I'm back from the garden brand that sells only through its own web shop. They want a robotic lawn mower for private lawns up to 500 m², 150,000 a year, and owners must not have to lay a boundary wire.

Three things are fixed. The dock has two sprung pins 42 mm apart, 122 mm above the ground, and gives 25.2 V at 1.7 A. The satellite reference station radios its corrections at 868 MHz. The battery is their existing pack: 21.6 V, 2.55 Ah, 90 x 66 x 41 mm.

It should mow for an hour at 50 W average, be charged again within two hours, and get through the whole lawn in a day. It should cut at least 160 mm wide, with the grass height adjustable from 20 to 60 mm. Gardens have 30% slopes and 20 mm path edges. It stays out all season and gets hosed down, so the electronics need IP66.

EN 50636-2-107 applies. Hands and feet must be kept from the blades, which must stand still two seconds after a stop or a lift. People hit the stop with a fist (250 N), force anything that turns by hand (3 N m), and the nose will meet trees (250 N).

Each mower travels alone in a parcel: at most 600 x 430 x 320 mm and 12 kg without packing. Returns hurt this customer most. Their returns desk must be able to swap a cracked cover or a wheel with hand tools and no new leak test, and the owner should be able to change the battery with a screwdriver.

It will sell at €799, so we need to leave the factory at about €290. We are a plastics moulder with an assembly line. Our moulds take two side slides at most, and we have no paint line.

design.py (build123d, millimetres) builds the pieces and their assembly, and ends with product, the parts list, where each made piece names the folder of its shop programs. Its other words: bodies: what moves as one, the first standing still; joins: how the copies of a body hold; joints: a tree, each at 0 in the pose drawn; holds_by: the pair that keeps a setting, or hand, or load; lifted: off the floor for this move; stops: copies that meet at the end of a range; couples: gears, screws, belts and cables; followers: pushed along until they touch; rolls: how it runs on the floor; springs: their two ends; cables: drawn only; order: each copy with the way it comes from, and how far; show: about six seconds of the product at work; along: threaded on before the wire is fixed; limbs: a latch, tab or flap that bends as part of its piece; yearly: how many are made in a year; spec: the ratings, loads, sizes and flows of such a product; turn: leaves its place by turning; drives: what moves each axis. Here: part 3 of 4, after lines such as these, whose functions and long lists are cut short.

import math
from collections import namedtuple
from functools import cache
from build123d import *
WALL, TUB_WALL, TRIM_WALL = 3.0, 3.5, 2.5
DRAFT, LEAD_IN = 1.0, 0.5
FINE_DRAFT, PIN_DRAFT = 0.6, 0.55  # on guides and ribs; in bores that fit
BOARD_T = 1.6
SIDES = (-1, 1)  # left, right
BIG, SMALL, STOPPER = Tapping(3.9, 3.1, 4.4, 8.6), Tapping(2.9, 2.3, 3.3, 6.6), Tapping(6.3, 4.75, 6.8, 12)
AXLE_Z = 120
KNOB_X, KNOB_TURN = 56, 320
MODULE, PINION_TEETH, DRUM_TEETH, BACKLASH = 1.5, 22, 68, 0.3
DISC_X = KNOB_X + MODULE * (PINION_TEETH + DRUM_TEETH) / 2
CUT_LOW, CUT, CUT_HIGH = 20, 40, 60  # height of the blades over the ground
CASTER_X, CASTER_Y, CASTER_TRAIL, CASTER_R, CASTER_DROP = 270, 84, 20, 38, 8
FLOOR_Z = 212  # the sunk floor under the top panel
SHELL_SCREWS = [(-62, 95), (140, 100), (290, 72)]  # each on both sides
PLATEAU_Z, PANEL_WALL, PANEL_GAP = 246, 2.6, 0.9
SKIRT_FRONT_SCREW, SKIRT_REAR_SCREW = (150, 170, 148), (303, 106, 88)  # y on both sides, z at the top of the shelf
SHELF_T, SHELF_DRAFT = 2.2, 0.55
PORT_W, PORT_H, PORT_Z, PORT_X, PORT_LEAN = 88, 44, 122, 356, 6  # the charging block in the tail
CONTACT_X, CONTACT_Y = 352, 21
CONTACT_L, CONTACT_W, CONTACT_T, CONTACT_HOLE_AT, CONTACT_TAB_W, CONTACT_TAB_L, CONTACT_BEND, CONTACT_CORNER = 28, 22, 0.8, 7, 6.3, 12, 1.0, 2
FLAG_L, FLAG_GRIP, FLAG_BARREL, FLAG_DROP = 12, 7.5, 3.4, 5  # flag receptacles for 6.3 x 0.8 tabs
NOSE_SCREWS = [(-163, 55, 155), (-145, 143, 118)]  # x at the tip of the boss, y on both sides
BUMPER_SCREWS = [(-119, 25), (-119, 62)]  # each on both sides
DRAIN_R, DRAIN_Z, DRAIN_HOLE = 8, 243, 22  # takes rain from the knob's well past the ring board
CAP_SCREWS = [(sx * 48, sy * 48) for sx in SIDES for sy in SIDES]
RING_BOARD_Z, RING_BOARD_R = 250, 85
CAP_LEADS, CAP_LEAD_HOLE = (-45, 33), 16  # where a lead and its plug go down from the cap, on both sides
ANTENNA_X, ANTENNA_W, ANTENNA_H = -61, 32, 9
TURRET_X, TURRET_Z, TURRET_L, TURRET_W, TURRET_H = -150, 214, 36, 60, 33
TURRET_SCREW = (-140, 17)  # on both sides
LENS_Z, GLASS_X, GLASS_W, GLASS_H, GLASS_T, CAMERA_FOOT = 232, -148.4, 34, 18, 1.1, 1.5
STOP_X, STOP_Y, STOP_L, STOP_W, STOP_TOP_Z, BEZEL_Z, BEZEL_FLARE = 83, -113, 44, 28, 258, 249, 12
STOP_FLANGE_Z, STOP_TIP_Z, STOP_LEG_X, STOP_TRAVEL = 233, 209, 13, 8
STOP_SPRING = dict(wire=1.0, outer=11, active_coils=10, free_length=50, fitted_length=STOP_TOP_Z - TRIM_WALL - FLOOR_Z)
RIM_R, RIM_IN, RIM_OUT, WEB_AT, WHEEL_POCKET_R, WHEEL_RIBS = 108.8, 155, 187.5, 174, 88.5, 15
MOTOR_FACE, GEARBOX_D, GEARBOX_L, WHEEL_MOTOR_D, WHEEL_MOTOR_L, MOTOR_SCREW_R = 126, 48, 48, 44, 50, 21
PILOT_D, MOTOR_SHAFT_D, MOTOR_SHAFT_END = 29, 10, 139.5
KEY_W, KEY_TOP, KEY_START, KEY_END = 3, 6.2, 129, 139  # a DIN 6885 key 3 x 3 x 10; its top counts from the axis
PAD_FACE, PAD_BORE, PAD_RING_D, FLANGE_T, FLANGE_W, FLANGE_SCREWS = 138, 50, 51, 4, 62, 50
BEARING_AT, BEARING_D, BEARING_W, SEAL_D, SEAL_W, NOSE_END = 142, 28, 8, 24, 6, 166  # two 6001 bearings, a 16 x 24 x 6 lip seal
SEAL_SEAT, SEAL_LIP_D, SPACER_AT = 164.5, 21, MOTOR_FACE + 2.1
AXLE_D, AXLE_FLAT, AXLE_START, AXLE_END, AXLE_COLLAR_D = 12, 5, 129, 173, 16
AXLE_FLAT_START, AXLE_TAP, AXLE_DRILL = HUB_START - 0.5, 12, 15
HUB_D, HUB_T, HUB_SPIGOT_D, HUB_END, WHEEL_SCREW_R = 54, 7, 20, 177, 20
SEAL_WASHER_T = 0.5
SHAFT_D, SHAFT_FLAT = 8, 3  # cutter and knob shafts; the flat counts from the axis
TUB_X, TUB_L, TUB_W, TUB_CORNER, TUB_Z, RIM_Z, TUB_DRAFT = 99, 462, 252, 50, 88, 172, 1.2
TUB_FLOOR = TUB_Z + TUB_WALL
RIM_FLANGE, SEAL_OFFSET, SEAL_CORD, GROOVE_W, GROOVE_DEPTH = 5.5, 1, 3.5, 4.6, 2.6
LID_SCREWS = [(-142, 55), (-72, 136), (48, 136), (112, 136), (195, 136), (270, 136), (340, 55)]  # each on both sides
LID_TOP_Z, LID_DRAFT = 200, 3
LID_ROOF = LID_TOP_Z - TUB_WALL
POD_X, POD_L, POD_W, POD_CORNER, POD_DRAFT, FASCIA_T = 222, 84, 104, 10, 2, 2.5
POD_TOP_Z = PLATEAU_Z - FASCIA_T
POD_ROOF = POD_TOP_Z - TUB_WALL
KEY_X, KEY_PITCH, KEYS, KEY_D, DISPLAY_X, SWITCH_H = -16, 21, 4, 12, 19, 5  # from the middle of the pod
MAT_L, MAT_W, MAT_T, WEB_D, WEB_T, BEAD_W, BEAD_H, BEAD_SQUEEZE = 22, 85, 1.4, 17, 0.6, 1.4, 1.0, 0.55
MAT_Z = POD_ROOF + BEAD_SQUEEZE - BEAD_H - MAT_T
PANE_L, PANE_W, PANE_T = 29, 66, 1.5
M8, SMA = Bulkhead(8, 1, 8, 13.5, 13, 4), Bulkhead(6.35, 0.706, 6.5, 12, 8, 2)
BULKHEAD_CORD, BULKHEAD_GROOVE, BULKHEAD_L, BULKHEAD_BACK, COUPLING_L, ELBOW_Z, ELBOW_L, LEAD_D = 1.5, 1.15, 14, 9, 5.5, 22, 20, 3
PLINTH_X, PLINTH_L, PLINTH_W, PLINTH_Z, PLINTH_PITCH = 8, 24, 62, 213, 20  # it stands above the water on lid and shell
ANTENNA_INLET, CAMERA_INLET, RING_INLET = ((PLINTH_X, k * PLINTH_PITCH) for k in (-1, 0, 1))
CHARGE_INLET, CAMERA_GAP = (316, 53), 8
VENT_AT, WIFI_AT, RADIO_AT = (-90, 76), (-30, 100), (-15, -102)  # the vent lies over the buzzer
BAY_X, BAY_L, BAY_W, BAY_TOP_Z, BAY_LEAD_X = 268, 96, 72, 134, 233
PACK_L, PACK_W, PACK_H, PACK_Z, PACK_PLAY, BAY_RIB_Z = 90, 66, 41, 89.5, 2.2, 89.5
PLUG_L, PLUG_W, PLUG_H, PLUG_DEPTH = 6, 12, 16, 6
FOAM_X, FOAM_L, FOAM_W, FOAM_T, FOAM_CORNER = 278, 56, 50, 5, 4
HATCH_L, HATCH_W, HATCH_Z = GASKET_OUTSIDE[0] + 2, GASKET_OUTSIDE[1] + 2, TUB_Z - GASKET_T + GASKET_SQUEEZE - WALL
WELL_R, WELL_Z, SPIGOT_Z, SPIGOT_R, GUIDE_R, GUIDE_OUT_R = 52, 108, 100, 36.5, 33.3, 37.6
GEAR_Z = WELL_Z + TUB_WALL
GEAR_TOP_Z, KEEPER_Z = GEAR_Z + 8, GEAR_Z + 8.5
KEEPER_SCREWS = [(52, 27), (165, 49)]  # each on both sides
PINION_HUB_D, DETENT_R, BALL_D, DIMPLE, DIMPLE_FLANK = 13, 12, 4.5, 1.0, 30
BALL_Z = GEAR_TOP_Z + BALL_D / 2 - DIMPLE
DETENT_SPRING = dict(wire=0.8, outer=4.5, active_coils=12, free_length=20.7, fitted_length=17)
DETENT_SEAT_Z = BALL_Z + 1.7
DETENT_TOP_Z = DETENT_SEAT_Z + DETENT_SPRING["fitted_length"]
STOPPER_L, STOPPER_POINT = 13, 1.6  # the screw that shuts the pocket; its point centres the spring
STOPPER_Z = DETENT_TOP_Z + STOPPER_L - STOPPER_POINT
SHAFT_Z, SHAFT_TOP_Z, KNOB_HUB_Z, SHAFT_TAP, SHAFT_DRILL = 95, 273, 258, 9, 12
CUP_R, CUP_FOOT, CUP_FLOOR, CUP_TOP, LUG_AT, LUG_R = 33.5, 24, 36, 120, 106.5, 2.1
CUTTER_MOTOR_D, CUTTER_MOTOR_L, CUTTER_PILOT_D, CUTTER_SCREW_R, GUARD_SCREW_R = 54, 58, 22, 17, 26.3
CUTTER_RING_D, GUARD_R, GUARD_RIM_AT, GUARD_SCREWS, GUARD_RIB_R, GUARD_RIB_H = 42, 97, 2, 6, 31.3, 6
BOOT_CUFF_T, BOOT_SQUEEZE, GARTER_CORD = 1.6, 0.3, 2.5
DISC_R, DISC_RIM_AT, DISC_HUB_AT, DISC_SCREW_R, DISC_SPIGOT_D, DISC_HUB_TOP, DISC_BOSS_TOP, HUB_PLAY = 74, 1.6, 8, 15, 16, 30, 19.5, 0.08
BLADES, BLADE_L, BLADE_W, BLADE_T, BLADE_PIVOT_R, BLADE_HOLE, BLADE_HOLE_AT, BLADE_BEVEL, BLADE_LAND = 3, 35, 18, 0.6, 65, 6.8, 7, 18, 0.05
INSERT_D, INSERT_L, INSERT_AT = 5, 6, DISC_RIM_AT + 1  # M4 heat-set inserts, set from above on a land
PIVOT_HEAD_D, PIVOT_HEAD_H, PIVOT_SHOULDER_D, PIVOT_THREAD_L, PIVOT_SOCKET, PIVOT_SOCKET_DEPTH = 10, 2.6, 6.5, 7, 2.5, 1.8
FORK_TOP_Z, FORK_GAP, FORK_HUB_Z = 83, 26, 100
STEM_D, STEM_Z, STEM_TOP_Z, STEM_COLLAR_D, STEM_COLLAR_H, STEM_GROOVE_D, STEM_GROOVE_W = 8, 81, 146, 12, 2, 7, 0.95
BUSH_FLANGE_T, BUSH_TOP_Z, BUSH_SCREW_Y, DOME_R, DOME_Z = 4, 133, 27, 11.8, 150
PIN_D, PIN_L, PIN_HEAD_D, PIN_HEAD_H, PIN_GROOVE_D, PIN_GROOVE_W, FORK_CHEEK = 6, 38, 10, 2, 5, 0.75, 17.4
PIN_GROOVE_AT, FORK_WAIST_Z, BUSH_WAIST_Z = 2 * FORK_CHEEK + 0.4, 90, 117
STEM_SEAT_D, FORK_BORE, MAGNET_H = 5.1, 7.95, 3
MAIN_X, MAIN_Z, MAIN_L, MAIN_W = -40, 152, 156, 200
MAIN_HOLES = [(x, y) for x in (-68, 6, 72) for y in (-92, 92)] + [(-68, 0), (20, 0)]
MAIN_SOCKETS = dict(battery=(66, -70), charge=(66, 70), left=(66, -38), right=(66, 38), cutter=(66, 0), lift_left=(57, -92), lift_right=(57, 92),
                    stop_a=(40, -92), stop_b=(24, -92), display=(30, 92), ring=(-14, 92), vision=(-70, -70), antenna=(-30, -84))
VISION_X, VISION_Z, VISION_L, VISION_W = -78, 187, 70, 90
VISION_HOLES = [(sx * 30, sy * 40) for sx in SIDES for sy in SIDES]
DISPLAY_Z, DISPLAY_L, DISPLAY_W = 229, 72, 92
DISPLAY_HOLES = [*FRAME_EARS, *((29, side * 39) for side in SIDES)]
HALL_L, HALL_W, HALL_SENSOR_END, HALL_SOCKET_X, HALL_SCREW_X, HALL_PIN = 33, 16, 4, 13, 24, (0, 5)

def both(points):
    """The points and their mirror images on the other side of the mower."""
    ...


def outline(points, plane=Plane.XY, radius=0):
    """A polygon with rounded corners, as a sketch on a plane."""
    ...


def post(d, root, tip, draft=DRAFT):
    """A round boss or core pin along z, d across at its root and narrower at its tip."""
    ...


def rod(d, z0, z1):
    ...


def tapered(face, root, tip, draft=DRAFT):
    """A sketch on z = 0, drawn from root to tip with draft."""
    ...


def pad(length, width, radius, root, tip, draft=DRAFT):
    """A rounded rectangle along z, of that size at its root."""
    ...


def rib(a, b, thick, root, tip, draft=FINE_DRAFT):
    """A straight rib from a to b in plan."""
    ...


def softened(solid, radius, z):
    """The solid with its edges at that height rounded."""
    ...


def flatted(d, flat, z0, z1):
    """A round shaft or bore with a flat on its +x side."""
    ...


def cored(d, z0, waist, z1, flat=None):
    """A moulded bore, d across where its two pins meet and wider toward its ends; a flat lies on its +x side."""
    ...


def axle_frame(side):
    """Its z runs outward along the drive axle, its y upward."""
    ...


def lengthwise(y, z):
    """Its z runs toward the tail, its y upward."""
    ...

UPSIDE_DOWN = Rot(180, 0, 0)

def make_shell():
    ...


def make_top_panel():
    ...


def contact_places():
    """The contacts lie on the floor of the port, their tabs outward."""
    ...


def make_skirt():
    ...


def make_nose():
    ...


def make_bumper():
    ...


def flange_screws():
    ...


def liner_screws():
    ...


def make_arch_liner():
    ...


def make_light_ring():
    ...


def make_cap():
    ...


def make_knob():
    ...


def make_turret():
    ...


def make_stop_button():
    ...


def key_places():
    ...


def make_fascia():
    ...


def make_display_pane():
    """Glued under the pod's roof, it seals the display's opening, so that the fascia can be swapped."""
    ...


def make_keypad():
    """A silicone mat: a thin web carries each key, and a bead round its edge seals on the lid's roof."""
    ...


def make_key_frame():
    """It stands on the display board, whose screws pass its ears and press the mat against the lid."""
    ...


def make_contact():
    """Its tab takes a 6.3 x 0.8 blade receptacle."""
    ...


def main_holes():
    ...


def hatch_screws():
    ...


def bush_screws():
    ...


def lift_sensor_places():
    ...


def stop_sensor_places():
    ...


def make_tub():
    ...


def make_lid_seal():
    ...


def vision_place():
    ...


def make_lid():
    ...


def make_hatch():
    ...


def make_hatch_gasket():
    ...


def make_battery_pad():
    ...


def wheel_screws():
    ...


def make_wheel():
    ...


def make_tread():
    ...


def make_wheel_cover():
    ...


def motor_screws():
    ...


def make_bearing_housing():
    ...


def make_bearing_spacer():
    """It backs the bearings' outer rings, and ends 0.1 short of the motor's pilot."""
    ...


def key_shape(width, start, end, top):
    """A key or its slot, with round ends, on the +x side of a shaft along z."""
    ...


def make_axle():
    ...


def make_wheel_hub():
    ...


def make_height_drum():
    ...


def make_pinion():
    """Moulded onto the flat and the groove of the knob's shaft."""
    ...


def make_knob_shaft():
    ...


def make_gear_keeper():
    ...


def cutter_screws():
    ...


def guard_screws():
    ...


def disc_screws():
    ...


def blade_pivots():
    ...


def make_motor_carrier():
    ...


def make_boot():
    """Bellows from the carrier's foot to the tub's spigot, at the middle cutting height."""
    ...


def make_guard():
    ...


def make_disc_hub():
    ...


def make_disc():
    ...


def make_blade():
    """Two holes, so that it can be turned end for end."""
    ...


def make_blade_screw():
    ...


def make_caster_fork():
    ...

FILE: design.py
def make_caster_wheel():
    half = [(0, FORK_GAP / 2), (6, FORK_GAP / 2), (6.3, 1.5), (CASTER_R - 4, 1.5), (CASTER_R - 3.8, 11), (CASTER_R - 1.6, 11)]
    with BuildPart() as wheel:
        with BuildSketch(Plane.XZ):
            with BuildLine():
                Polyline(*[(r, -z) for r, z in half[::-1]], *half)
                ThreePointArc(half[-1], (CASTER_R, 0), (half[-1][0], -half[-1][1]))
            make_face()
        revolve(axis=Axis.Z)
        with PolarLocations(0, 6):
            add([rib((5, 0), (CASTER_R - 3, 0), 2.2, 0, side * 9, DRAFT) for side in SIDES])
        add(cored(PIN_D + 0.2, -FORK_GAP / 2, 0, FORK_GAP / 2), mode=Mode.SUBTRACT)
    return wheel.part


def make_caster_stem():
    r, seat, collar, groove = STEM_D / 2, STEM_SEAT_D / 2, FORK_HUB_Z + STEM_COLLAR_H, BUSH_TOP_Z + CASTER_DROP
    with BuildPart() as stem:
        with BuildSketch(Plane.XZ):
            Polygon((0, STEM_Z), (r - 0.5, STEM_Z), (r, STEM_Z + 0.5), (r, FORK_HUB_Z), (STEM_COLLAR_D / 2, FORK_HUB_Z), (STEM_COLLAR_D / 2, collar), (r, collar), (r, groove), (STEM_GROOVE_D / 2, groove),
                    (STEM_GROOVE_D / 2, groove + STEM_GROOVE_W), (r, groove + STEM_GROOVE_W), (r, STEM_TOP_Z), (seat, STEM_TOP_Z), (seat, STEM_TOP_Z - MAGNET_H), (0, STEM_TOP_Z - MAGNET_H), align=None)
        revolve(axis=Axis.Z)
    return stem.part


def make_caster_pin():
    r, groove = PIN_D / 2, PIN_GROOVE_AT
    with BuildPart() as pin:
        with BuildSketch(Plane.XZ):
            Polygon((0, -PIN_HEAD_H), (PIN_HEAD_D / 2, -PIN_HEAD_H), (PIN_HEAD_D / 2, 0), (r, 0), (r, groove), (PIN_GROOVE_D / 2, groove), (PIN_GROOVE_D / 2, groove + PIN_GROOVE_W),
                    (r, groove + PIN_GROOVE_W), (r, PIN_L - 0.5), (r - 0.5, PIN_L), (0, PIN_L), align=None)
        revolve(axis=Axis.Z)
    return pin.part


def make_caster_bush():
    under, thrust = TUB_Z - BUSH_FLANGE_T, FORK_HUB_Z + STEM_COLLAR_H
    with BuildPart() as bush:
        add(tapered(outline([(0, -BUSH_SCREW_Y - 15), (17, 0), (0, BUSH_SCREW_Y + 15), (-17, 0)], radius=5.5), TUB_Z, under))
        add([post(2 * DOME_R - 0.3, TUB_Z - 1, thrust + WALL), post(14.4, thrust + 1, BUSH_TOP_Z, FINE_DRAFT)])
        with PolarLocations(0, 4):
            add(rib((6, 0), (DOME_R - 0.5, 0), 2.2, thrust + 1, BUSH_TOP_Z - 3, DRAFT))
        add([post(17.4, under, thrust), cored(STEM_D + 0.2, thrust, BUSH_WAIST_Z, BUSH_TOP_Z), *(Pos(0, side * BUSH_SCREW_Y) * post(BIG.clear + 0.1, TUB_Z, under) for side in SIDES)], mode=Mode.SUBTRACT)
    return bush.part


# ---------------------------------------------------------------- Boards and springs


def board(length, width, holes, x=0.0):
    with BuildPart() as laminate:
        with BuildSketch():
            with Locations((x, 0)):
                RectangleRounded(length, width, 2)
            for at, d in holes:
                with Locations(at):
                    Circle(d / 2, mode=Mode.SUBTRACT)
        extrude(amount=BOARD_T)
    return laminate.part


def make_main_board():
    return board(MAIN_L, MAIN_W, [(at, 3.2) for at in MAIN_HOLES])


def make_vision_board():
    return board(VISION_L, VISION_W, [(at, 3.2) for at in VISION_HOLES])


def make_display_board():
    return board(DISPLAY_L, DISPLAY_W, [(at, 3.2) for at in DISPLAY_HOLES])


def make_hall_board():
    return board(HALL_L, HALL_W, [((HALL_SCREW_X, 0), 3.2), (HALL_PIN, 2.2)], HALL_L / 2 - HALL_SENSOR_END)


def ring_board_holes():
    return [((0, 0), DRAIN_HOLE), *((at, CAP_LEAD_HOLE) for at in both([CAP_LEADS])), *((at, 3.2) for at in CAP_SCREWS)]


def make_ring_board():
    """It lights the ring, and is the antenna's ground plane. Both are potted in clear resin, with the ends of their leads."""
    with BuildPart() as laminate:
        with BuildSketch():
            Circle(RING_BOARD_R)
            for at, d in ring_board_holes():
                with Locations(at):
                    Circle(d / 2, mode=Mode.SUBTRACT)
        extrude(amount=BOARD_T)
    return laminate.part


def tube(bore, outside, length, start=0.0):
    with BuildPart() as ring:
        with BuildSketch(Plane.XY.offset(start)):
            Circle(outside / 2)
            Circle(bore / 2, mode=Mode.SUBTRACT)
        extrude(amount=length)
    return ring.part


def make_stop_spring():
    return tube(STOP_SPRING["outer"] - 2 * STOP_SPRING["wire"], STOP_SPRING["outer"], STOP_SPRING["fitted_length"])


def make_detent_spring():
    return tube(DETENT_SPRING["outer"] - 2 * DETENT_SPRING["wire"], DETENT_SPRING["outer"], DETENT_SPRING["fitted_length"])


# ---------------------------------------------------------------- Bought parts


def tapping_screw(screw, length):
    d, head, high = screw.d, 1.9 * screw.d, 0.83 * screw.d
    with BuildPart() as part:
        revolve(outline([(0, -length), (0.1 * d, -length), (d / 2, 0.8 * d - length), (d / 2, 0), (head / 2, 0), (head / 2, 0.58 * high), (head / 3, high), (0, high)], Plane.XZ), Axis.Z)
        with PolarLocations(0, 2, 0, 180):
            add(pad(0.9 * d, 0.2 * d, 0, high, 0.5 * high, 0), mode=Mode.SUBTRACT)
    return part.part


def socket_screw(d, length, button=True):
    """ISO 7380 button head, or ISO 4762 cap head."""
    head, high = (1.9 * d, 0.55 * d) if button else (5.5 * d / 3, d)
    crown = [(head / 2, 0.15 * high), (0.45 * head, 0.4 * high), (0.38 * d, high)] if button else [(head / 2, high)]
    with BuildPart() as part:
        revolve(outline([(0, -length), (0.38 * d, -length), (d / 2, 0.12 * d - length), (d / 2, 0), (head / 2, 0), *crown, (0, high)], Plane.XZ), Axis.Z)
        with BuildSketch(Plane.XY.offset(high)):
            RegularPolygon(0.3 * d, 6, major_radius=False)
        extrude(amount=-0.6 * high, mode=Mode.SUBTRACT)
    return part.part


def e_clip(groove, outside, thick):
    with BuildPart() as clip:
        with BuildSketch():
            Circle(outside / 2)
            Circle(groove / 2, mode=Mode.SUBTRACT)
            Rectangle(outside, 0.85 * groove, align=(Align.MIN, Align.CENTER), mode=Mode.SUBTRACT)
        extrude(amount=thick)
    return clip.part


def o_ring(bore, cord):
    with BuildPart() as ring:
        Torus((bore + cord) / 2, cord / 2)
    return ring.part


def make_gearmotor():
    with BuildPart() as case:
        back = MOTOR_FACE - GEARBOX_L
        add([rod(GEARBOX_D, back, MOTOR_FACE), softened(rod(WHEEL_MOTOR_D, back - WHEEL_MOTOR_L, back), 3, back - WHEEL_MOTOR_L), rod(PILOT_D - 0.1, MOTOR_FACE, MOTOR_FACE + 2)])
        add([rod(MOTOR_SHAFT_D + 0.1, MOTOR_FACE - 14, MOTOR_FACE + 2), *(Pos(at) * rod(3, MOTOR_FACE - 9, MOTOR_FACE) for at in motor_screws())], mode=Mode.SUBTRACT)
    return case.part


def make_gearmotor_shaft():
    with BuildPart() as shaft:
        add(rod(MOTOR_SHAFT_D - 0.03, MOTOR_FACE - 14, MOTOR_SHAFT_END))
        chamfer(shaft.edges().sort_by(Axis.Z)[-1], LEAD_IN)
        add(key_shape(KEY_W, KEY_START, KEY_END, KEY_TOP))
    return shaft.part


def make_cutter_motor():
    top = CUP_FLOOR + CUTTER_MOTOR_L
    with BuildPart() as case:
        add([softened(rod(CUTTER_MOTOR_D, CUP_FLOOR, top), 3, top), rod(CUTTER_PILOT_D, CUP_FLOOR - 2, CUP_FLOOR)])
        add([rod(12.1, CUP_FLOOR - 2, CUP_FLOOR + 20), *(Pos(at) * rod(4, CUP_FLOOR, CUP_FLOOR + 9) for at in cutter_screws())], mode=Mode.SUBTRACT)
    return case.part


def make_cutter_shaft():
    with BuildPart() as shaft:
        add([rod(12, DISC_HUB_TOP, CUP_FLOOR + 20), flatted(SHAFT_D, SHAFT_FLAT, DISC_HUB_AT + 0.5, DISC_HUB_TOP)])
        chamfer(shaft.edges().group_by(Axis.Z)[0], LEAD_IN)
        add(rod(4, DISC_HUB_AT, DISC_HUB_AT + 12), mode=Mode.SUBTRACT)
    return shaft.part


def make_battery_plug():
    with BuildPart() as plug:
        with BuildSketch():
            RectangleRounded(PLUG_L, PLUG_W, 1.5)
        extrude(amount=PLUG_H)
    return plug.part


def make_battery():
    with BuildPart() as pack:
        Box(PACK_L, PACK_W, PACK_H, align=(Align.CENTER, Align.CENTER, Align.MIN))
        fillet(pack.edges().filter_by(Axis.Y), 7)
        add(Pos(-30, 0) * pad(14, 24, 2, 0.5, -0.6, 0))  # pull tab, folded flat
        with Locations((BAY_LEAD_X - BAY_X, 0, PACK_H)):
            add(pad(PLUG_L - 0.02, PLUG_W - 0.02, 1.5, 0, -PLUG_DEPTH, 0), mode=Mode.SUBTRACT)
    return pack.part


def make_camera():
    x, y = TURRET_SCREW
    with BuildPart() as camera:
        with Locations((x, 0)):
            add([pad(10, 2 * y + 10, 3, TURRET_Z, TURRET_Z + CAMERA_FOOT, 0), Pos(1, 0) * pad(8, 20, 1, TURRET_Z + 1, LENS_Z + 8, 0)])
        add(lengthwise(0, LENS_Z) * rod(12, GLASS_X + 2.2, x))
        with Locations(*both([TURRET_SCREW])):
            add(rod(BIG.clear, TURRET_Z, TURRET_Z + CAMERA_FOOT), mode=Mode.SUBTRACT)
    return camera.part


def make_antenna():
    with BuildPart() as antenna:
        add([pad(ANTENNA_W, ANTENNA_W, 3, 0, ANTENNA_H - 4, 0), pad(ANTENNA_W - 7, ANTENNA_W - 7, 3, ANTENNA_H - 4, ANTENNA_H, 0)])
    return antenna.part


def make_socket(kind):
    """Its flange bears at z = 0 on the inside of the wall, and has a groove for the O-ring."""
    with BuildPart() as body:
        add([rod(kind.d, -BULKHEAD_BACK, BULKHEAD_L), rod(kind.flange, -3, 0)])
        add([rod(kind.ring + 3.9, -BULKHEAD_GROOVE, 0).cut(rod(kind.d, -BULKHEAD_GROOVE, 0)), rod(kind.d - 3, BULKHEAD_L - COUPLING_L, BULKHEAD_L)], mode=Mode.SUBTRACT)
    return body.part


def make_socket_nut(kind):
    with BuildPart() as nut:
        with BuildSketch():
            RegularPolygon(kind.nut_af / 2, 6, major_radius=False)
            Circle(kind.d / 2, mode=Mode.SUBTRACT)
        extrude(amount=kind.nut_h)
    return nut.part


def make_plug(kind):
    """Angled, with its coupling nut; the lead leaves toward +x."""
    mouth = BULKHEAD_L - COUPLING_L
    with BuildPart() as plug:
        add([rod(kind.d + 2, mouth, BULKHEAD_L + 3), softened(rod(kind.d + 1, BULKHEAD_L, ELBOW_Z + 4), 2, ELBOW_Z + 4), lengthwise(0, ELBOW_Z) * post(kind.d - 1, 0, ELBOW_L, 3)])
        add(rod(kind.d, mouth, BULKHEAD_L), mode=Mode.SUBTRACT)
    return plug.part


def make_flag():
    """Its x runs along the tab from the tab's tip; the wire leaves its barrel downward."""
    back = FLAG_GRIP - FLAG_L
    with BuildPart() as flag:
        add([Pos(FLAG_GRIP - FLAG_L / 2 + 0.5, 0) * pad(FLAG_L - 1, 2.6, 0, -3.8, 3.8, 0), Pos(back + FLAG_BARREL / 2, 0) * rod(FLAG_BARREL, -FLAG_DROP, 3.8)])
        add(Pos(FLAG_GRIP, 0) * pad(2 * FLAG_GRIP, CONTACT_T - 0.02, 0, -CONTACT_TAB_W / 2, CONTACT_TAB_W / 2, 0), mode=Mode.SUBTRACT)
    return flag.part


# ---------------------------------------------------------------- Assembly


def standing(points, z):
    return [Location((x, y, z)) for x, y in points]


def hanging(points, z):
    """Places for screws that are driven from below."""
    return [place * UPSIDE_DOWN for place in standing(points, z)]


def on_axle(z=0.0, points=((0, 0),), turn=Location()):
    return [axle_frame(side) * place * turn for side in SIDES for place in standing(points, z)]


KNOB = Location((KNOB_X, 0, 0))
CUTTER = Location((DISC_X, 0, CUT))
CASTERS = [Location((CASTER_X, side * CASTER_Y, 0)) for side in SIDES]
CASTER_AXLES = [place * Location((CASTER_TRAIL, 0, CASTER_R), (-90, 0, 0)) for place in CASTERS]
STOP = Location((STOP_X, STOP_Y, 0))
HALL_PLACES = lift_sensor_places() + stop_sensor_places()
ANTENNA_PLACE = Location((*ANTENNA_INLET, PLINTH_Z - TUB_WALL), (0, 0, -130))
M8_PLACES = [Location((*CAMERA_INLET, PLINTH_Z - TUB_WALL), (0, 0, 180)), Location((*RING_INLET, PLINTH_Z - TUB_WALL), (0, 0, 130)), *hanging([CHARGE_INLET], TUB_FLOOR)]
FLAG_PLACES = standing(both([(CONTACT_X - CONTACT_TAB_L, CONTACT_Y + CONTACT_L / 2 + 0.5 + CONTACT_BEND + CONTACT_T / 2)]), PORT_Z)

if __name__ == "__main__":
    big_13, big_16, small_9, small_16 = tapping_screw(BIG, 13), tapping_screw(BIG, 16), tapping_screw(SMALL, 9.5), tapping_screw(SMALL, 16)
    m3_22, m4_8, m4_10, m5_10, m5_12 = socket_screw(3, 22, button=False), socket_screw(4, 8), socket_screw(4, 10), socket_screw(5, 10), socket_screw(5, 12)
    liner, contact, foam, flag, hall_board, blade, blade_screw = make_arch_liner(), make_contact(), make_battery_pad(), make_flag(), make_hall_board(), make_blade(), make_blade_screw()
    wheel, tread, cover, housing, spacer, axle, hub = make_wheel(), make_tread(), make_wheel_cover(), make_bearing_housing(), make_bearing_spacer(), make_axle(), make_wheel_hub()
    gearmotor, gearmotor_shaft = make_gearmotor(), make_gearmotor_shaft()
    m8_socket, m8_ring, m8_nut, m8_plug = make_socket(M8), o_ring(M8.ring, BULKHEAD_CORD), make_socket_nut(M8), make_plug(M8)
    in_groove, outside = Location((0, 0, -BULKHEAD_GROOVE / 2)), Location((0, 0, TUB_WALL))
    inner_ring, outer_ring, lip_seal, housing_ring = tube(AXLE_D, 17.1, BEARING_W), tube(17.6, BEARING_D, BEARING_W), tube(AXLE_COLLAR_D, SEAL_D, SEAL_W), o_ring(PAD_RING_D, 2)
    seal_washer = tube(3.2, 6, SEAL_WASHER_T)
    axle_washer, insert, lift_magnet, stop_magnet = tube(5.3, 16, 1.2), tube(4, INSERT_D, INSERT_L, -INSERT_L), rod(5, 0, MAGNET_H), rod(6, 0, MAGNET_H)
    fork, caster_wheel, stem, pin, bush = make_caster_fork(), make_caster_wheel(), make_caster_stem(), make_caster_pin(), make_caster_bush()
    stem_clip, pin_clip = e_clip(STEM_GROOVE_D, 14, 0.9), e_clip(PIN_GROOVE_D, 11, 0.7)
    bearing_places = [axle_frame(side) * Pos(0, 0, BEARING_AT + k * BEARING_W) for side in SIDES for k in range(2)]

    assembly = Compound(children=[
        make_tub(),  # Tub-1
        make_shell(),  # Shell-1
        make_top_panel(),  # Top panel-1
        make_skirt(),  # Skirt-1
        make_nose(),  # Nose-1
        make_bumper(),  # Bumper-1
        *[place * liner for place in on_axle()],  # Arch liner
        KNOB * make_light_ring(),  # Light ring-1
        KNOB * make_cap(),  # Cap-1
        KNOB * make_knob(),  # Height knob-1
        make_turret(),  # Turret-1
        lengthwise(0, LENS_Z) * pad(GLASS_W, GLASS_H, 2.5, GLASS_X - GLASS_T, GLASS_X, 0),  # Camera glass-1
        make_camera(),  # Camera-1
        STOP * make_stop_button(),  # Stop button-1
        STOP * Location((0, 0, FLOOR_Z)) * make_stop_spring(),  # Stop spring-1
        *[STOP * Location((side * STOP_LEG_X, 0, STOP_TIP_Z)) * stop_magnet for side in SIDES],  # Stop magnet
        Location((POD_X, 0, POD_TOP_Z)) * make_fascia(),  # Fascia-1
        Location((POD_X + DISPLAY_X, 0, POD_ROOF - PANE_T)) * make_display_pane(),  # Display pane-1
        Location((POD_X, 0, 0)) * make_keypad(),  # Keypad-1
        Location((POD_X, 0, 0)) * make_key_frame(),  # Key frame-1
        *[place * contact for place in contact_places()],  # Charging contact
        *[place * flag for place in FLAG_PLACES],  # Flag receptacle
        make_lid(),  # Lid-1
        Location((0, 0, RIM_Z - GROOVE_DEPTH + SEAL_CORD / 2)) * make_lid_seal(),  # Lid seal-1
        *[place * m8_socket for place in M8_PLACES],  # Lead socket
        *[place * in_groove * m8_ring for place in M8_PLACES],  # Lead O ring
        *[place * outside * m8_nut for place in M8_PLACES],  # Lead nut
        *[place * m8_plug for place in M8_PLACES],  # Lead plug
        ANTENNA_PLACE * make_socket(SMA),  # Coax socket-1
        ANTENNA_PLACE * in_groove * o_ring(SMA.ring, BULKHEAD_CORD),  # Coax O ring-1
        ANTENNA_PLACE * outside * make_socket_nut(SMA),  # Coax nut-1
        ANTENNA_PLACE * make_plug(SMA),  # Coax plug-1
        Location((*VENT_AT, LID_TOP_Z)) * rod(14, 0, 0.5),  # Vent membrane-1
        Location((BAY_X, 0, 0)) * make_hatch(),  # Hatch-1
        Location((BAY_X, 0, HATCH_Z + WALL)) * make_hatch_gasket(),  # Hatch gasket-1
        Location((BAY_X, 0, PACK_Z)) * make_battery(),  # Battery-1
        Location((BAY_LEAD_X, 0, PACK_Z + PACK_H - PLUG_DEPTH)) * make_battery_plug(),  # Battery plug-1

        *[Location((FOAM_X, 0, z)) * foam for z in (HATCH_Z + WALL, BAY_TOP_Z - FOAM_T)],  # Battery pad
        Location((MAIN_X, 0, MAIN_Z)) * make_main_board(),  # Main board-1
        vision_place() * make_vision_board(),  # Vision board-1
        Location((POD_X, 0, DISPLAY_Z)) * make_display_board(),  # Display board-1
        KNOB * Location((0, 0, RING_BOARD_Z)) * make_ring_board(),  # Ring board-1
        *[place * hall_board for place in HALL_PLACES],  # Hall board
        KNOB * Location((ANTENNA_X, 0, RING_BOARD_Z + BOARD_T)) * make_antenna(),  # Satellite antenna-1
        Location((*WIFI_AT, LID_ROOF - 0.5)) * pad(40, 12, 1, 0, 0.5, 0),  # WiFi antenna-1
        Location((*RADIO_AT, LID_ROOF - 0.5)) * pad(70, 12, 1, 0, 0.5, 0),  # Radio antenna-1
        *[place * wheel for place in on_axle()],  # Wheel
        *[place * tread for place in on_axle()],  # Tread
        *[place * cover for place in on_axle()],  # Wheel cover
        *[place * gearmotor for place in on_axle()],  # Gearmotor
        *[place * gearmotor_shaft for place in on_axle()],  # Gearmotor shaft
        *[place * housing for place in on_axle()],  # Bearing housing
        *[place * spacer for place in on_axle()],  # Bearing spacer
        *[place * inner_ring for place in bearing_places],  # Bearing inner ring
        *[place * outer_ring for place in bearing_places],  # Bearing outer ring
        *[place * lip_seal for place in on_axle(SEAL_SEAT - SEAL_W)],  # Lip seal
        *[place * housing_ring for place in on_axle(PAD_FACE + 0.75)],  # Housing O ring
        *[place * axle for place in on_axle()],  # Axle
        *[place * hub for place in on_axle()],  # Wheel hub
        *[place * axle_washer for place in on_axle(HUB_END)],  # Axle washer
        *[place * m5_12 for place in on_axle(HUB_END + 1.2)],  # Axle screw
        *[place * m5_10 for place in on_axle(WEB_AT + TUB_WALL, wheel_screws())],  # Wheel screw
        *[place * seal_washer for place in on_axle(PAD_FACE + FLANGE_T, motor_screws())],  # Sealing washer
        *[place * m3_22 for place in on_axle(PAD_FACE + FLANGE_T + SEAL_WASHER_T, motor_screws())],  # Gearmotor screw
        *[place * big_13 for place in on_axle(PAD_FACE + FLANGE_T, flange_screws())],  # Drive screw
        *[place * big_13 for place in on_axle(PAD_FACE + FLANGE_T + TRIM_WALL, liner_screws())],  # Liner screw
        KNOB * make_pinion(),  # Pinion-1
        KNOB * make_knob_shaft(),  # Knob shaft-1
        KNOB * Location((0, 0, FLOOR_Z - WALL - 1.9)) * o_ring(SHAFT_D, 2),  # Shaft O ring-1
        KNOB * Location((0, 0, SHAFT_TOP_Z + 3)) * m4_10,  # Knob screw-1
        Location((DISC_X, 0, 0)) * make_height_drum(),  # Height drum-1
        make_gear_keeper(),  # Gear keeper-1
        KNOB * Location((0, DETENT_R, BALL_Z)) * Solid.make_sphere(BALL_D / 2),  # Detent ball-1
        KNOB * Location((0, DETENT_R, DETENT_SEAT_Z)) * make_detent_spring(),  # Detent spring-1
        KNOB * Location((0, DETENT_R, STOPPER_Z)) * tapping_screw(STOPPER, STOPPER_L),  # Detent screw-1
        CUTTER * make_motor_carrier(),  # Motor carrier-1
        CUTTER * Location((0, 0, CUP_FLOOR - 0.75)) * o_ring(CUTTER_RING_D, 2),  # Cutter O ring-1
        CUTTER * make_cutter_motor(),  # Cutter motor-1
        CUTTER * make_cutter_shaft(),  # Cutter shaft-1
        *[CUTTER * place * m4_10 for place in hanging(cutter_screws(), CUP_FLOOR - WALL)],  # Cutter motor screw
        Location((DISC_X, 0, 0)) * make_boot(),  # Boot-1
        Location((DISC_X, 0, SPIGOT_Z + 4)) * o_ring(2 * (SPIGOT_R + BOOT_CUFF_T - BOOT_SQUEEZE), GARTER_CORD),  # Boot clamp-1
        CUTTER * make_guard(),  # Guard-1
        *[CUTTER * place * small_9 for place in hanging(guard_screws(), CUP_FOOT - TRIM_WALL)],  # Guard screw
        CUTTER * make_disc_hub(),  # Disc hub-1
        CUTTER * Location((0, 0, DISC_HUB_AT - 1)) * tube(4.3, 12, 1),  # Hub washer-1
        CUTTER * hanging([(0, 0)], DISC_HUB_AT - 1)[0] * m4_10,  # Hub screw-1
        CUTTER * make_disc(),  # Cutting disc-1
        *[CUTTER * place * m4_10 for place in hanging(disc_screws(), DISC_HUB_AT)],  # Disc screw
        *[CUTTER * place * insert for place in standing(blade_pivots(), INSERT_AT + INSERT_L)],  # Blade insert
        *[CUTTER * Rot(0, 0, 360 / BLADES * k) * Location((BLADE_PIVOT_R + BLADE_HOLE_AT, 0, 0)) * blade for k in range(BLADES)],  # Blade
        *[CUTTER * place * blade_screw for place in standing(blade_pivots(), 0)],  # Blade screw
        *[place * bush for place in CASTERS],  # Caster bush
        *[place * fork for place in CASTERS],  # Caster fork
        *[place * stem for place in CASTERS],  # Caster stem
        *[place * Location((0, 0, BUSH_TOP_Z + CASTER_DROP)) * stem_clip for place in CASTERS],  # Stem clip
        *[place * Location((0, 0, STEM_TOP_Z - MAGNET_H)) * lift_magnet for place in CASTERS],  # Lift magnet
        *[place * caster_wheel for place in CASTER_AXLES],  # Caster wheel
        *[place * Location((0, 0, -FORK_CHEEK - 0.1)) * pin for place in CASTER_AXLES],  # Caster pin
        *[place * Location((0, 0, FORK_CHEEK + 0.3)) * pin_clip for place in CASTER_AXLES],  # Pin clip
        *[place * big_13 for place in hanging(bush_screws(), TUB_Z - BUSH_FLANGE_T)],  # Caster screw
        *[place * big_16 for place in standing(both(LID_SCREWS), RIM_Z + TUB_WALL)],  # Lid screw
        *[place * big_13 for place in hanging(hatch_screws(), HATCH_Z)],  # Hatch screw
        *[place * big_13 for place in standing(both(SHELL_SCREWS), FLOOR_Z)],  # Shell screw
        *[place * big_13 for x, y, z in (SKIRT_FRONT_SCREW, SKIRT_REAR_SCREW) for place in hanging(both([(x, y)]), z - SHELF_T)],  # Skirt screw
        *[place * big_13 for place in hanging(both(BUMPER_SCREWS), TUB_Z - WALL)],  # Bumper screw
        *[place * big_13 for place in hanging(both([TURRET_SCREW]), TURRET_Z - WALL)],  # Turret screw
        *[lengthwise(side * y, z) * Location((0, 0, x + TRIM_WALL)) * small_9 for x, y, z in NOSE_SCREWS for side in SIDES],  # Nose screw
        *[place * Location((-CONTACT_HOLE_AT, 0, CONTACT_T)) * small_9 for place in contact_places()],  # Contact screw
        *[KNOB * place * small_16 for place in hanging(CAP_SCREWS, PLATEAU_Z - PANEL_WALL)],  # Cap screw
        *[place * small_9 for place in standing(both(KEEPER_SCREWS), KEEPER_Z + TRIM_WALL)],  # Keeper screw
        *[place * small_9 for place in standing(main_holes(), MAIN_Z + BOARD_T)],  # Main board screw
        *[vision_place() * place * small_9 for place in standing(VISION_HOLES, BOARD_T)],  # Vision board screw
        *[Location((POD_X, 0, 0)) * place * small_9 for place in hanging(DISPLAY_HOLES, DISPLAY_Z)],  # Display board screw
        *[place * Location((HALL_SCREW_X, 0, BOARD_T)) * small_9 for place in HALL_PLACES],  # Hall board screw
    ])


# ---------------------------------------------------------------- Product

UP, DOWN, AHEAD, ASTERN, LEFT, RIGHT = [0, 0, 1], [0, 0, -1], [-1, 0, 0], [1, 0, 0], [0, -1, 0], [0, 1, 0]
GREY, DARK, BLACK, GLOSS = "#c6ccd3 plastic", "#2b2f31 plastic", "#1c1e20 plastic", "#121315 plastic"
SHEATH = "black rubber"
HANDS = [(1, "left", -1), (2, "right", 1)]
INLETS = {"camera": ("Lead", 1), "ring": ("Lead", 2), "charge": ("Lead", 3), "antenna": ("Coax", 1)}
LID_INLETS = ["antenna", "camera", "ring"]


def named(piece, count, group=1):
    """The copies of a piece: the first count of them, or a later group of as many."""
    return [f"{piece}-{count * (group - 1) + k + 1}" for k in range(count)]


def one(n, *pieces):
    return [f"{piece}-{n}" for piece in pieces]


def made(name, material, finish, **more):
    return {name: {"folder": name.lower().replace(" ", "_"), "material": material, "finish": finish, **more}}


def thread(d, pitch, start, end, male=False):
    return {"male": male, "d": d, "pitch": pitch, "from": list(start), "to": list(end)}


def put(copies, way=None, travel=40):
    copies = [copies] if isinstance(copies, str) else copies
    return {"put": copies, "from": way, "travel": travel} if way else {"put": copies}


def drive_unit(n, hand, side):
    out, inward = [0, side, 0], [0, -side, 0]
    bearings = [put(one(k, "Bearing inner ring", "Bearing outer ring"), inward) for k in (2 * n, 2 * n - 1)]
    steps = [put(f"Bearing housing-{n}"), put(f"Lip seal-{n}", inward, 50), *bearings, put(f"Housing O ring-{n}", inward), put(f"Axle-{n}", inward, 60), put(f"Bearing spacer-{n}", inward),
             put(one(n, "Gearmotor", "Gearmotor shaft"), inward), put(named("Sealing washer", 4, n), out, 60), put(named("Gearmotor screw", 4, n), out, 60),
             put(f"Wheel hub-{n}", out), put(f"Axle washer-{n}", out), put(f"Axle screw-{n}", out)]
    return [{"group": f"{hand} drive", "steps": steps}, put(f"@{hand} drive", out, 160), put(named("Drive screw", 4, n), out, 60),
            put(f"Arch liner-{n}", out, 60), put(named("Liner screw", 2, n), out, 60)]


def caster_unit(n, hand, side):
    steps = [put(f"Caster fork-{n}"), put(f"Caster stem-{n}", UP), put(f"Lift magnet-{n}", UP), put(f"Caster bush-{n}", UP, 70), put(f"Stem clip-{n}", AHEAD),
             put(f"Caster wheel-{n}", DOWN, 60), put(f"Caster pin-{n}", LEFT, 50), put(f"Pin clip-{n}", AHEAD)]
    return [{"group": f"{hand} caster", "steps": steps}, put(f"@{hand} caster", DOWN, 120), put(named("Caster screw", 2, n), DOWN)]


def wheel_unit(n, hand, side):
    out = [0, side, 0]
    return [{"group": f"{hand} tyre", "steps": [put(f"Wheel-{n}"), put(f"Tread-{n}", out)]}, put(f"@{hand} tyre", out, 60), put(named("Wheel screw", 3, n), out), put(f"Wheel cover-{n}", out)]


def inlet(name, piece):
    kind, n = INLETS[name]
    return f"{kind} {piece}-{n}"


def inlet_group(name, outward):
    return {"group": f"{name} socket", "steps": [put(inlet(name, "socket")), put(inlet(name, "O ring"), outward)]}


def inlet_steps(name, outward):
    return [put(f"@{name} socket", [-v for v in outward], 100), put(inlet(name, "nut"), outward)]


def coupling(kind, start, end, male=False):
    return [thread(kind.d, kind.pitch, (0, 0, start), (0, 0, end), male)]


def socket(place, at, height=6, way=-1):
    """Where a lead ends in its plug on a board, with the direction in which it arrives (way 1: leaves)."""
    return ["frame", list((place * Pos(*at, BOARD_T + height)).position), list(Plane(place).z_dir * way)]


def main(name, height=6, dy=0):
    return socket(Pos(MAIN_X, dy, MAIN_Z), MAIN_SOCKETS[name], height)


def via(x, y, z, way, body="frame"):
    return [body, [x, y, z], way]


def lead(d, finish, *points):
    return {"d": d, "finish": finish, "through": list(points)}


def pigtail(place):
    """Where a lead leaves the back of a sealed socket."""
    return via(*(place * Pos(0, 0, -BULKHEAD_BACK)).position, list(-Plane(place).z_dir))


def elbow(place, dy=0):
    """Where a lead arrives at its angled plug."""
    return via(*(place * Pos(ELBOW_L, dy, ELBOW_Z)).position, list(-Plane(place).x_dir))


def contact_lead(side, finish):
    start, y = (FLAG_PLACES[side > 0] * Pos(FLAG_GRIP - FLAG_L + FLAG_BARREL / 2, 0, -FLAG_DROP)).position, CHARGE_INLET[1] + 1.1 * side
    crossing = [via(337, -22, 100, RIGHT), via(339, 32, 93, [0.1, 1, -0.2])] if side < 0 else [via(340, 46, 99, [0.3, 0.7, -1])]
    return lead(2, finish, via(*start, DOWN), *crossing, via(344, y, 78, DOWN), elbow(M8_PLACES[2], -1.1 * side))


def wheel_lead(hand, side):
    """It leaves the motor's end face, and so goes ahead of it through the tub's pad."""
    return lead(5, SHEATH, via(0, side * (MOTOR_FACE - GEARBOX_L - WHEEL_MOTOR_L), AXLE_Z, [0, -side, 0]), via(19, side * 9, 123, [1, 0, 0.2]), via(45, side * 28, 135, [0.6, side * 0.8, 0.3]),
                via(64, side * 48, 161, UP), via(45, side * 42, 183, AHEAD), main(hand, 9))


def lift_lead(hand, side):
    return lead(LEAD_D, SHEATH, socket(HALL_PLACES[side > 0], (HALL_SOCKET_X, 0), way=1), via(245, side * 86, 170, AHEAD), via(30, side * 92, 172, AHEAD), main(f"lift_{hand}"))


def stop_lead(k, name):
    """It loops aft, so that the lid can be lifted to reach its plug."""
    x, y, end = STOP_X + SIDES[k] * STOP_LEG_X, STOP_Y + HALL_SOCKET_X - 6 * k - 2, MAIN_X + MAIN_SOCKETS[name][0]
    loop = [via(x + 16, y, 172 + 3 * k, ASTERN), via(150, y, 162, DOWN), via(135, y, 150, AHEAD), via(65, y, 162, [-1, 0, 0.35])]
    return lead(LEAD_D, SHEATH, socket(HALL_PLACES[2 + k], (HALL_SOCKET_X, 0), way=1), *loop, via(end + 14, y + 5, 175, [-1, 0.4, 0]), main(name))


def cap_loop(side):
    """From the cap down onto the shell's floor, and round a loop that lets the panel be held aside."""
    x, y = KNOB_X + CAP_LEADS[0], side * CAP_LEADS[1]
    return [via(x, y, PLATEAU_Z - PANEL_WALL, DOWN), via(30, side * 52, 218, [0.6, side * 0.8, -0.1]), via(14, side * 88, 215, AHEAD), via(-22, side * 66, 222, [0, -side, 0.3])]


def lid_loop(side):
    """Slack under the lid, which is lifted 110 over the knob's shaft while its leads are plugged in."""
    return [via(-8, side * 30, 180, [-1, side * 0.5, 0]), via(-30, side * 47, 180, [0, side, 0]), via(-8, side * 61, 180, ASTERN), via(5, side * 73, 180, [0, side, 0]), via(-8, side * 85, 179, AHEAD)]


GEARMOTOR = "brushless gear motor 21.6 V 25 W, 70:1, 39 rpm, with Hall sensors and a keyed shaft of 10"
CUTTER_MOTOR = "brushless motor 21.6 V 50 W, 2800 rpm, two 608 bearings, with shaft seal and Hall sensors"
# The metric screws of the wheels, the cutter and the knob, and the blade screws, go in with thread-locking compound
SCREWS = {"TAPPING 3.9x13": ["Caster", "Hatch", "Shell", "Skirt", "Bumper", "Turret", "Drive", "Liner"], "TAPPING 3.9x16": ["Lid"], "TAPPING 2.9x16": ["Cap"],
          "TAPPING 2.9x9.5": ["Guard", "Nose", "Contact", "Keeper", "Main board", "Vision board", "Display board", "Hall board"],
          "ISO7380 M5x12": ["Axle"], "ISO7380 M5x10": ["Wheel"], "ISO7380 M4x10": ["Knob", "Cutter motor", "Hub", "Disc"], "ISO4762 M3x22": ["Gearmotor"], "TAPPING 6.3x13": ["Detent"]}

product = {
    "name": "Robotic lawn mower",
    "yearly": 150000,
    "pieces": {
        **made("Shell", "ASA", GREY), **made("Nose", "ASA", GREY), **made("Turret", "ASA", GREY), **made("Cap", "ASA", "#d9dde1 plastic"), **made("Height knob", "ASA", "#d9dde1 plastic"),
        **made("Top panel", "ASA", GLOSS), **made("Skirt", "ASA", DARK), **made("Bumper", "ASA", DARK), **made("Arch liner", "PP", BLACK),
        **made("Light ring", "PC", "#38b0ea plastic"), **made("Stop button", "ASA", "#e0303c plastic"), **made("Stop spring", "stainless steel 304", "stainless steel"),
        **made("Fascia", "PC", "clear"), **made("Display pane", "PC", "clear"), **made("Keypad", "silicone", "#3a3d40 plastic"), **made("Key frame", "PP-GF30", BLACK), **made("Charging contact", "brass C260", "nickel"),
        **made("Tub", "PP-GF30", BLACK), **made("Lid", "PC-ABS", DARK), **made("Lid seal", "silicone", "white plastic"),
        **made("Hatch", "PP-GF30", BLACK), **made("Hatch gasket", "foam", "black rubber"), **made("Battery pad", "foam", "dark grey plastic"),
        **{k: v for name in ("Main board", "Vision board", "Display board", "Ring board", "Hall board") for k, v in made(name, "FR4", "green plastic").items()},
        **made("Wheel", "PP-GF30", BLACK), **made("Tread", "TPE", "#e8501e plastic"), **made("Wheel cover", "ASA", "#1f2628 plastic"),
        **made("Bearing housing", "aluminium A380", "aluminium"), **made("Bearing spacer", "acetal (POM)", "white plastic"),
        **made("Axle", "stainless steel 303", "stainless steel", threads=[thread(5, 0.8, (0, 0, AXLE_END), (0, 0, AXLE_END - AXLE_TAP))]),
        **made("Wheel hub", "sintered stainless steel", "stainless steel"),
        **made("Pinion", "PA6", "white plastic"), **made("Height drum", "acetal (POM)", "white plastic"), **made("Gear keeper", "PP-GF30", DARK),
        **made("Knob shaft", "stainless steel 303", "stainless steel"), **made("Detent spring", "stainless steel 304", "stainless steel"),
        **made("Motor carrier", "PP-GF30", DARK), **made("Boot", "rubber EPDM", "black rubber"), **made("Guard", "PP-GF30", BLACK),
        **made("Disc hub", "aluminium A380", "aluminium"), **made("Cutting disc", "PA6-GF30", DARK), **made("Blade", "stainless steel 420", "stainless steel"),
        **made("Blade screw", "stainless steel 304", "stainless steel", threads=[thread(4, 0.7, (0, 0, DISC_RIM_AT + PIVOT_THREAD_L), (0, 0, DISC_RIM_AT + 0.7), True)]),
        **made("Caster bush", "acetal (POM)", BLACK), **made("Caster fork", "PA6-GF30", BLACK), **made("Caster wheel", "PP", DARK),
        **made("Caster stem", "stainless steel 304", "stainless steel"), **made("Caster pin", "stainless steel 304", "stainless steel"),
        "Gearmotor": {"bought": GEARMOTOR, "finish": "steel", "material": "steel", "grams": 783, "threads": [thread(3, 0.5, (x, y, MOTOR_FACE), (x, y, MOTOR_FACE - 9)) for x, y in motor_screws()]},
        "Gearmotor shaft": {"bought": GEARMOTOR, "finish": "steel", "material": "steel", "grams": 17},
        "Cutter motor": {"bought": CUTTER_MOTOR, "finish": "aluminium", "material": "steel", "grams": 580, "threads": [thread(4, 0.7, (x, y, CUP_FLOOR), (x, y, CUP_FLOOR + 9)) for x, y in cutter_screws()]},
        "Cutter shaft": {"bought": CUTTER_MOTOR, "finish": "steel", "material": "steel", "grams": 30, "threads": [thread(4, 0.7, (0, 0, DISC_HUB_AT + 0.5), (0, 0, DISC_HUB_AT + 12))]},
        "Battery": {"bought": "lithium-ion battery pack 21.6 V 2.55 Ah, six 18650 cells, with protection board, thermistor and pull tab", "finish": "#2060c0 plastic", "material": "plastic", "grams": 400},
        "Battery plug": {"bought": "keyed plug, 3 ways, 15 A", "finish": "yellow plastic", "material": "plastic", "grams": 2},
        "Camera": {"bought": "sealed colour camera module 140 degrees, 5 V 0.6 W, on its foot", "finish": "black plastic", "material": "plastic", "grams": 12},
        "Camera glass": {"bought": "cover glass 34 x 18 x 1.1", "finish": "clear", "material": "glass", "grams": 2},
        "Satellite antenna": {"bought": "active GNSS L1/L5 stacked patch antenna 32 x 32, 3.3 V 0.05 W, self-adhesive", "finish": "#d8cdb4 plastic", "material": "ceramic", "grams": 35},
        "WiFi antenna": {"bought": "flexible 2.4 GHz antenna 40 x 12, self-adhesive", "finish": "black plastic", "material": "plastic", "grams": 1},
        "Vent membrane": {"bought": "self-adhesive acoustic vent membrane 14", "finish": "white plastic", "material": "plastic", "grams": 0.1},
        "Radio antenna": {"bought": "flexible 868 MHz antenna 70 x 12, self-adhesive", "finish": "black plastic", "material": "plastic", "grams": 1.5},
        "Lead socket": {"bought": "M8 rear-mount socket, 4 ways, 4 A, IP67, potted on its pigtail", "finish": "nickel", "material": "brass", "grams": 7, "threads": coupling(M8, BULKHEAD_L, 0, True)},
        "Lead plug": {"bought": "M8 angled plug, 4 ways, 4 A, IP67, moulded on its lead", "finish": "black plastic", "material": "plastic", "grams": 5, "threads": coupling(M8, BULKHEAD_L - COUPLING_L, BULKHEAD_L)},
        "Coax socket": {"bought": "SMA rear-mount socket, IP67, on a 1.13 pigtail to U.FL", "finish": "brass", "material": "brass", "grams": 5, "threads": coupling(SMA, BULKHEAD_L, 0, True)},
        "Coax plug": {"bought": "SMA angled plug, IP67, on RG174", "finish": "brass", "material": "brass", "grams": 7, "threads": coupling(SMA, BULKHEAD_L - COUPLING_L, BULKHEAD_L)},
        "Coax nut": {"bought": "SMA panel nut 1/4-36", "finish": "brass", "material": "brass", "grams": 0.4, "threads": coupling(SMA, 0, SMA.nut_h)},
        "Lead nut": {"bought": "ISO4035 M8x1", "finish": "stainless steel"}, "Lead O ring": {"bought": "ORING 8x1.5"}, "Coax O ring": {"bought": "ORING 6.5x1.5"},
        "Flag receptacle": {"bought": "flag receptacle 6.3 x 0.8, tinned", "finish": "nickel", "material": "brass", "grams": 0.8},
        "Lip seal": {"bought": "radial shaft seal 16 x 24 x 6", "finish": "black rubber", "material": "rubber NBR", "grams": 4},
        "Boot clamp": {"bought": "garter spring 76 x 2.5", "finish": "stainless steel", "material": "stainless steel", "grams": 4},
        "Axle washer": {"bought": "bonded sealing washer 5.3 x 16 x 1.2", "finish": "stainless steel", "material": "stainless steel", "grams": 1.4},
        "Sealing washer": {"bought": "polyamide sealing washer 3.2 x 6 x 0.5", "finish": "white plastic", "material": "plastic", "grams": 0.02},
        "Hub washer": {"bought": "large washer ISO 7093, 4.3 x 12 x 1", "finish": "stainless steel", "material": "stainless steel", "grams": 0.8},
        "Bearing inner ring": {"bought": "BEARING 6001"}, "Bearing outer ring": {"bought": "BEARING 6001"},  # the sealed 2RS kind
        "Housing O ring": {"bought": "ORING 51x2"}, "Cutter O ring": {"bought": "ORING 42x2"}, "Shaft O ring": {"bought": "ORING 8x2"},
        "Detent ball": {"bought": "BALL 4.5"}, "Blade insert": {"bought": "INSERT M4x6"},
        "Stop magnet": {"bought": "MAGNET 6x3"}, "Lift magnet": {"bought": "MAGNET 5x3"},
        "Stem clip": {"bought": "DIN6799 7", "finish": "stainless steel"}, "Pin clip": {"bought": "DIN6799 5", "finish": "stainless steel"},
        **{f"{use} screw": {"bought": size, "finish": "stainless steel"} for size, uses in SCREWS.items() for use in uses},
    },
    "bodies": {
        "frame": ["Tub-1"],
        **{f"{hand} wheel": [*one(n, "Gearmotor shaft", "Axle", "Wheel hub", "Axle washer", "Axle screw", "Wheel", "Tread", "Wheel cover"), *named("Bearing inner ring", 2, n), *named("Wheel screw", 3, n)] for n, hand, _ in HANDS},
        "knob": one(1, "Height knob", "Knob shaft", "Pinion", "Knob screw"),
        "drum": ["Height drum-1"],
        "detent": ["Detent ball-1"],
        "carrier": [*one(1, "Motor carrier", "Cutter O ring", "Cutter motor", "Guard"), *named("Cutter motor screw", 4), *named("Guard screw", GUARD_SCREWS)],
        "disc": [*one(1, "Cutter shaft", "Disc hub", "Hub washer", "Hub screw", "Cutting disc"), *named("Disc screw", 3), *named("Blade insert", BLADES), *named("Blade screw", BLADES)],
        **{f"blade {k + 1}": [copy] for k, copy in enumerate(named("Blade", BLADES))},
        **{f"{hand} fork": one(n, "Caster fork", "Caster stem", "Stem clip", "Lift magnet", "Caster pin", "Pin clip") for n, hand, _ in HANDS},
        **{f"{hand} caster wheel": [f"Caster wheel-{n}"] for n, hand, _ in HANDS},
        "stop button": ["Stop button-1", *named("Stop magnet", 2)],
    },
    "joins": [
        ["Top panel-1", "Shell-1", "snap"], ["Camera glass-1", "Turret-1", "glue"], ["Fascia-1", "Lid-1", "glue"], ["Display pane-1", "Lid-1", "glue"], ["Vent membrane-1", "Lid-1", "glue"], ["WiFi antenna-1", "Lid-1", "glue"],
        ["Radio antenna-1", "Lid-1", "glue"], ["Satellite antenna-1", "Ring board-1", "glue"], ["Pinion-1", "Knob shaft-1", "overmould"], ["Boot-1", "Tub-1", "clamp"], ["Boot clamp-1", "Boot-1", "clamp"],
        ["Battery plug-1", "Battery-1", "press"], *[[*one(n, "Flag receptacle", "Charging contact"), "press"] for n, _, _ in HANDS],  # their sprung contacts hold them
        ["Battery pad-1", "Hatch-1", "press"], ["Battery pad-2", "Tub-1", "press"],
        *[[copy, "Stop button-1", "glue"] for copy in named("Stop magnet", 2)],
        *[[copy, "Cutting disc-1", "press"] for copy in named("Blade insert", BLADES)],  # knurled and melted in
        *[[*one(n, a, b), how] for n, _, _ in HANDS for a, b, how in (("Tread", "Wheel", "overmould"), ("Wheel cover", "Wheel", "snap"), ("Lip seal", "Bearing housing", "press"), ("Caster stem", "Caster fork", "press"),
                                                                       ("Lift magnet", "Caster stem", "glue"), ("Stem clip", "Caster stem", "snap"), ("Pin clip", "Caster pin", "snap"))],
        *[[copy, f"Bearing housing-{n}", "press"] for n, _, _ in HANDS for copy in named("Bearing outer ring", 2, n)],
    ],
    "joints": [
        *[{"name": f"{hand} wheel", "type": "hinge", "on": "frame", "moves": f"{hand} wheel", "at": [0, side * BEARING_AT, AXLE_Z], "axis": LEFT} for _, hand, side in HANDS],
        {"name": "knob", "type": "hinge", "on": "frame", "moves": "knob", "at": [KNOB_X, 0, GEAR_Z], "axis": UP, "range": [-KNOB_TURN / 2, KNOB_TURN / 2], "holds_by": ["Detent ball-1", "Pinion-1"]},
        {"name": "drum", "type": "hinge", "on": "frame", "moves": "drum", "at": [DISC_X, 0, GEAR_Z], "axis": UP},  # the knob's stops limit it to DRUM_TURN
        {"name": "detent", "type": "slide", "on": "frame", "moves": "detent", "at": [KNOB_X, DETENT_R, BALL_Z], "axis": UP, "range": [0, DIMPLE + 0.1]},
        {"name": "height", "type": "slide", "on": "frame", "moves": "carrier", "at": [DISC_X, 0, CUT + LUG_AT], "axis": UP, "range": [CUT_LOW - CUT, CUT_HIGH - CUT]},
        {"name": "disc", "type": "hinge", "on": "carrier", "moves": "disc", "at": [DISC_X, 0, CUT + CUP_FLOOR], "axis": UP},
        *[{"name": f"blade {k + 1}", "type": "hinge", "on": "disc", "moves": f"blade {k + 1}", "at": [DISC_X + x, y, CUT], "axis": UP} for k, (x, y) in enumerate(blade_pivots())],
        *[{"name": f"{hand} caster", "type": "turn-slide", "on": "frame", "moves": f"{hand} fork", "at": [CASTER_X, side * CASTER_Y, BUSH_TOP_Z], "axis": UP,
           "range": {"slide": [-CASTER_DROP, 0], "turn": [-180, 180]}, "lifted": True} for _, hand, side in HANDS],  # they swivel without end
        *[{"name": f"{hand} caster wheel", "type": "hinge", "on": f"{hand} fork", "moves": f"{hand} caster wheel", "at": [CASTER_X + CASTER_TRAIL, side * CASTER_Y, CASTER_R], "axis": LEFT} for _, hand, side in HANDS],
        {"name": "stop", "type": "slide", "on": "frame", "moves": "stop button", "at": [STOP_X, STOP_Y, BEZEL_Z], "axis": DOWN, "range": [0, STOP_TRAVEL]},
    ],
    "stops": [
        *[{"joint": "knob", "at": side * KNOB_TURN / 2, "between": ["Height knob-1", "Cap-1"]} for side in SIDES],
        {"joint": "stop", "at": 0, "between": ["Stop button-1", "Top panel-1"]}, {"joint": "stop", "at": STOP_TRAVEL, "between": ["Stop button-1", "Shell-1"]},
        *[{"joint": f"{hand} caster.slide", "at": at, "between": one(n, piece, "Caster bush")} for n, hand, _ in HANDS for at, piece in ((0, "Caster stem"), (-CASTER_DROP, "Stem clip"))],
    ],
    "couples": [{"follows": "drum", "drive": "knob", "ratio": -PINION_TEETH / DRUM_TEETH, "between": ["Height drum-1", "Pinion-1"]}],
    "followers": [{"joint": "height", "between": ["Motor carrier-1", "Height drum-1"], "toward": -1}, {"joint": "detent", "between": ["Detent ball-1", "Pinion-1"], "toward": -1}],
    "limbs": [{"name": f"key {k + 1}", "of": "Keypad-1", "box": [[x - 7, y - 7, DISPLAY_Z + 5], [x + 7, y + 7, PLATEAU_Z + 1]], "at": [x - WEB_D / 2, y, MAT_Z + WEB_T / 2], "axis": RIGHT, "range": [0, 3]}
              for k, (x, y) in enumerate(key_places())],
    "springs": [
        {"copy": "Stop spring-1", "from": ["frame", [STOP_X, STOP_Y, FLOOR_Z]], "to": ["stop button", [STOP_X, STOP_Y, FLOOR_Z + STOP_SPRING["fitted_length"]]]},
        {"copy": "Detent spring-1", "from": ["detent", [KNOB_X, DETENT_R, DETENT_SEAT_Z]], "to": ["frame", [KNOB_X, DETENT_R, DETENT_TOP_Z]]},
        {"copy": "Boot-1", "from": ["carrier", [DISC_X, 0, CUT + CUP_FOOT]], "to": ["frame", [DISC_X, 0, WELL_Z]]},  # a bellows, slack at the middle height
    ],
    "rolls": {"along": AHEAD, "wheels": [[f"{hand} {kind}", f"{piece}-{n}"] for kind, piece in (("wheel", "Tread"), ("caster wheel", "Caster wheel")) for n, hand, _ in HANDS]},
    "drives": [
        *[{"joint": f"{hand} wheel", "by": one(n, "Gearmotor", "Gearmotor shaft"), "rated": 2.5, "peak": 5, "speed": 234} for n, hand, _ in HANDS],
        {"joint": "disc", "by": ["Cutter motor-1", "Cutter shaft-1"], "rated": 0.17, "peak": 0.3, "speed": 16800},
    ],
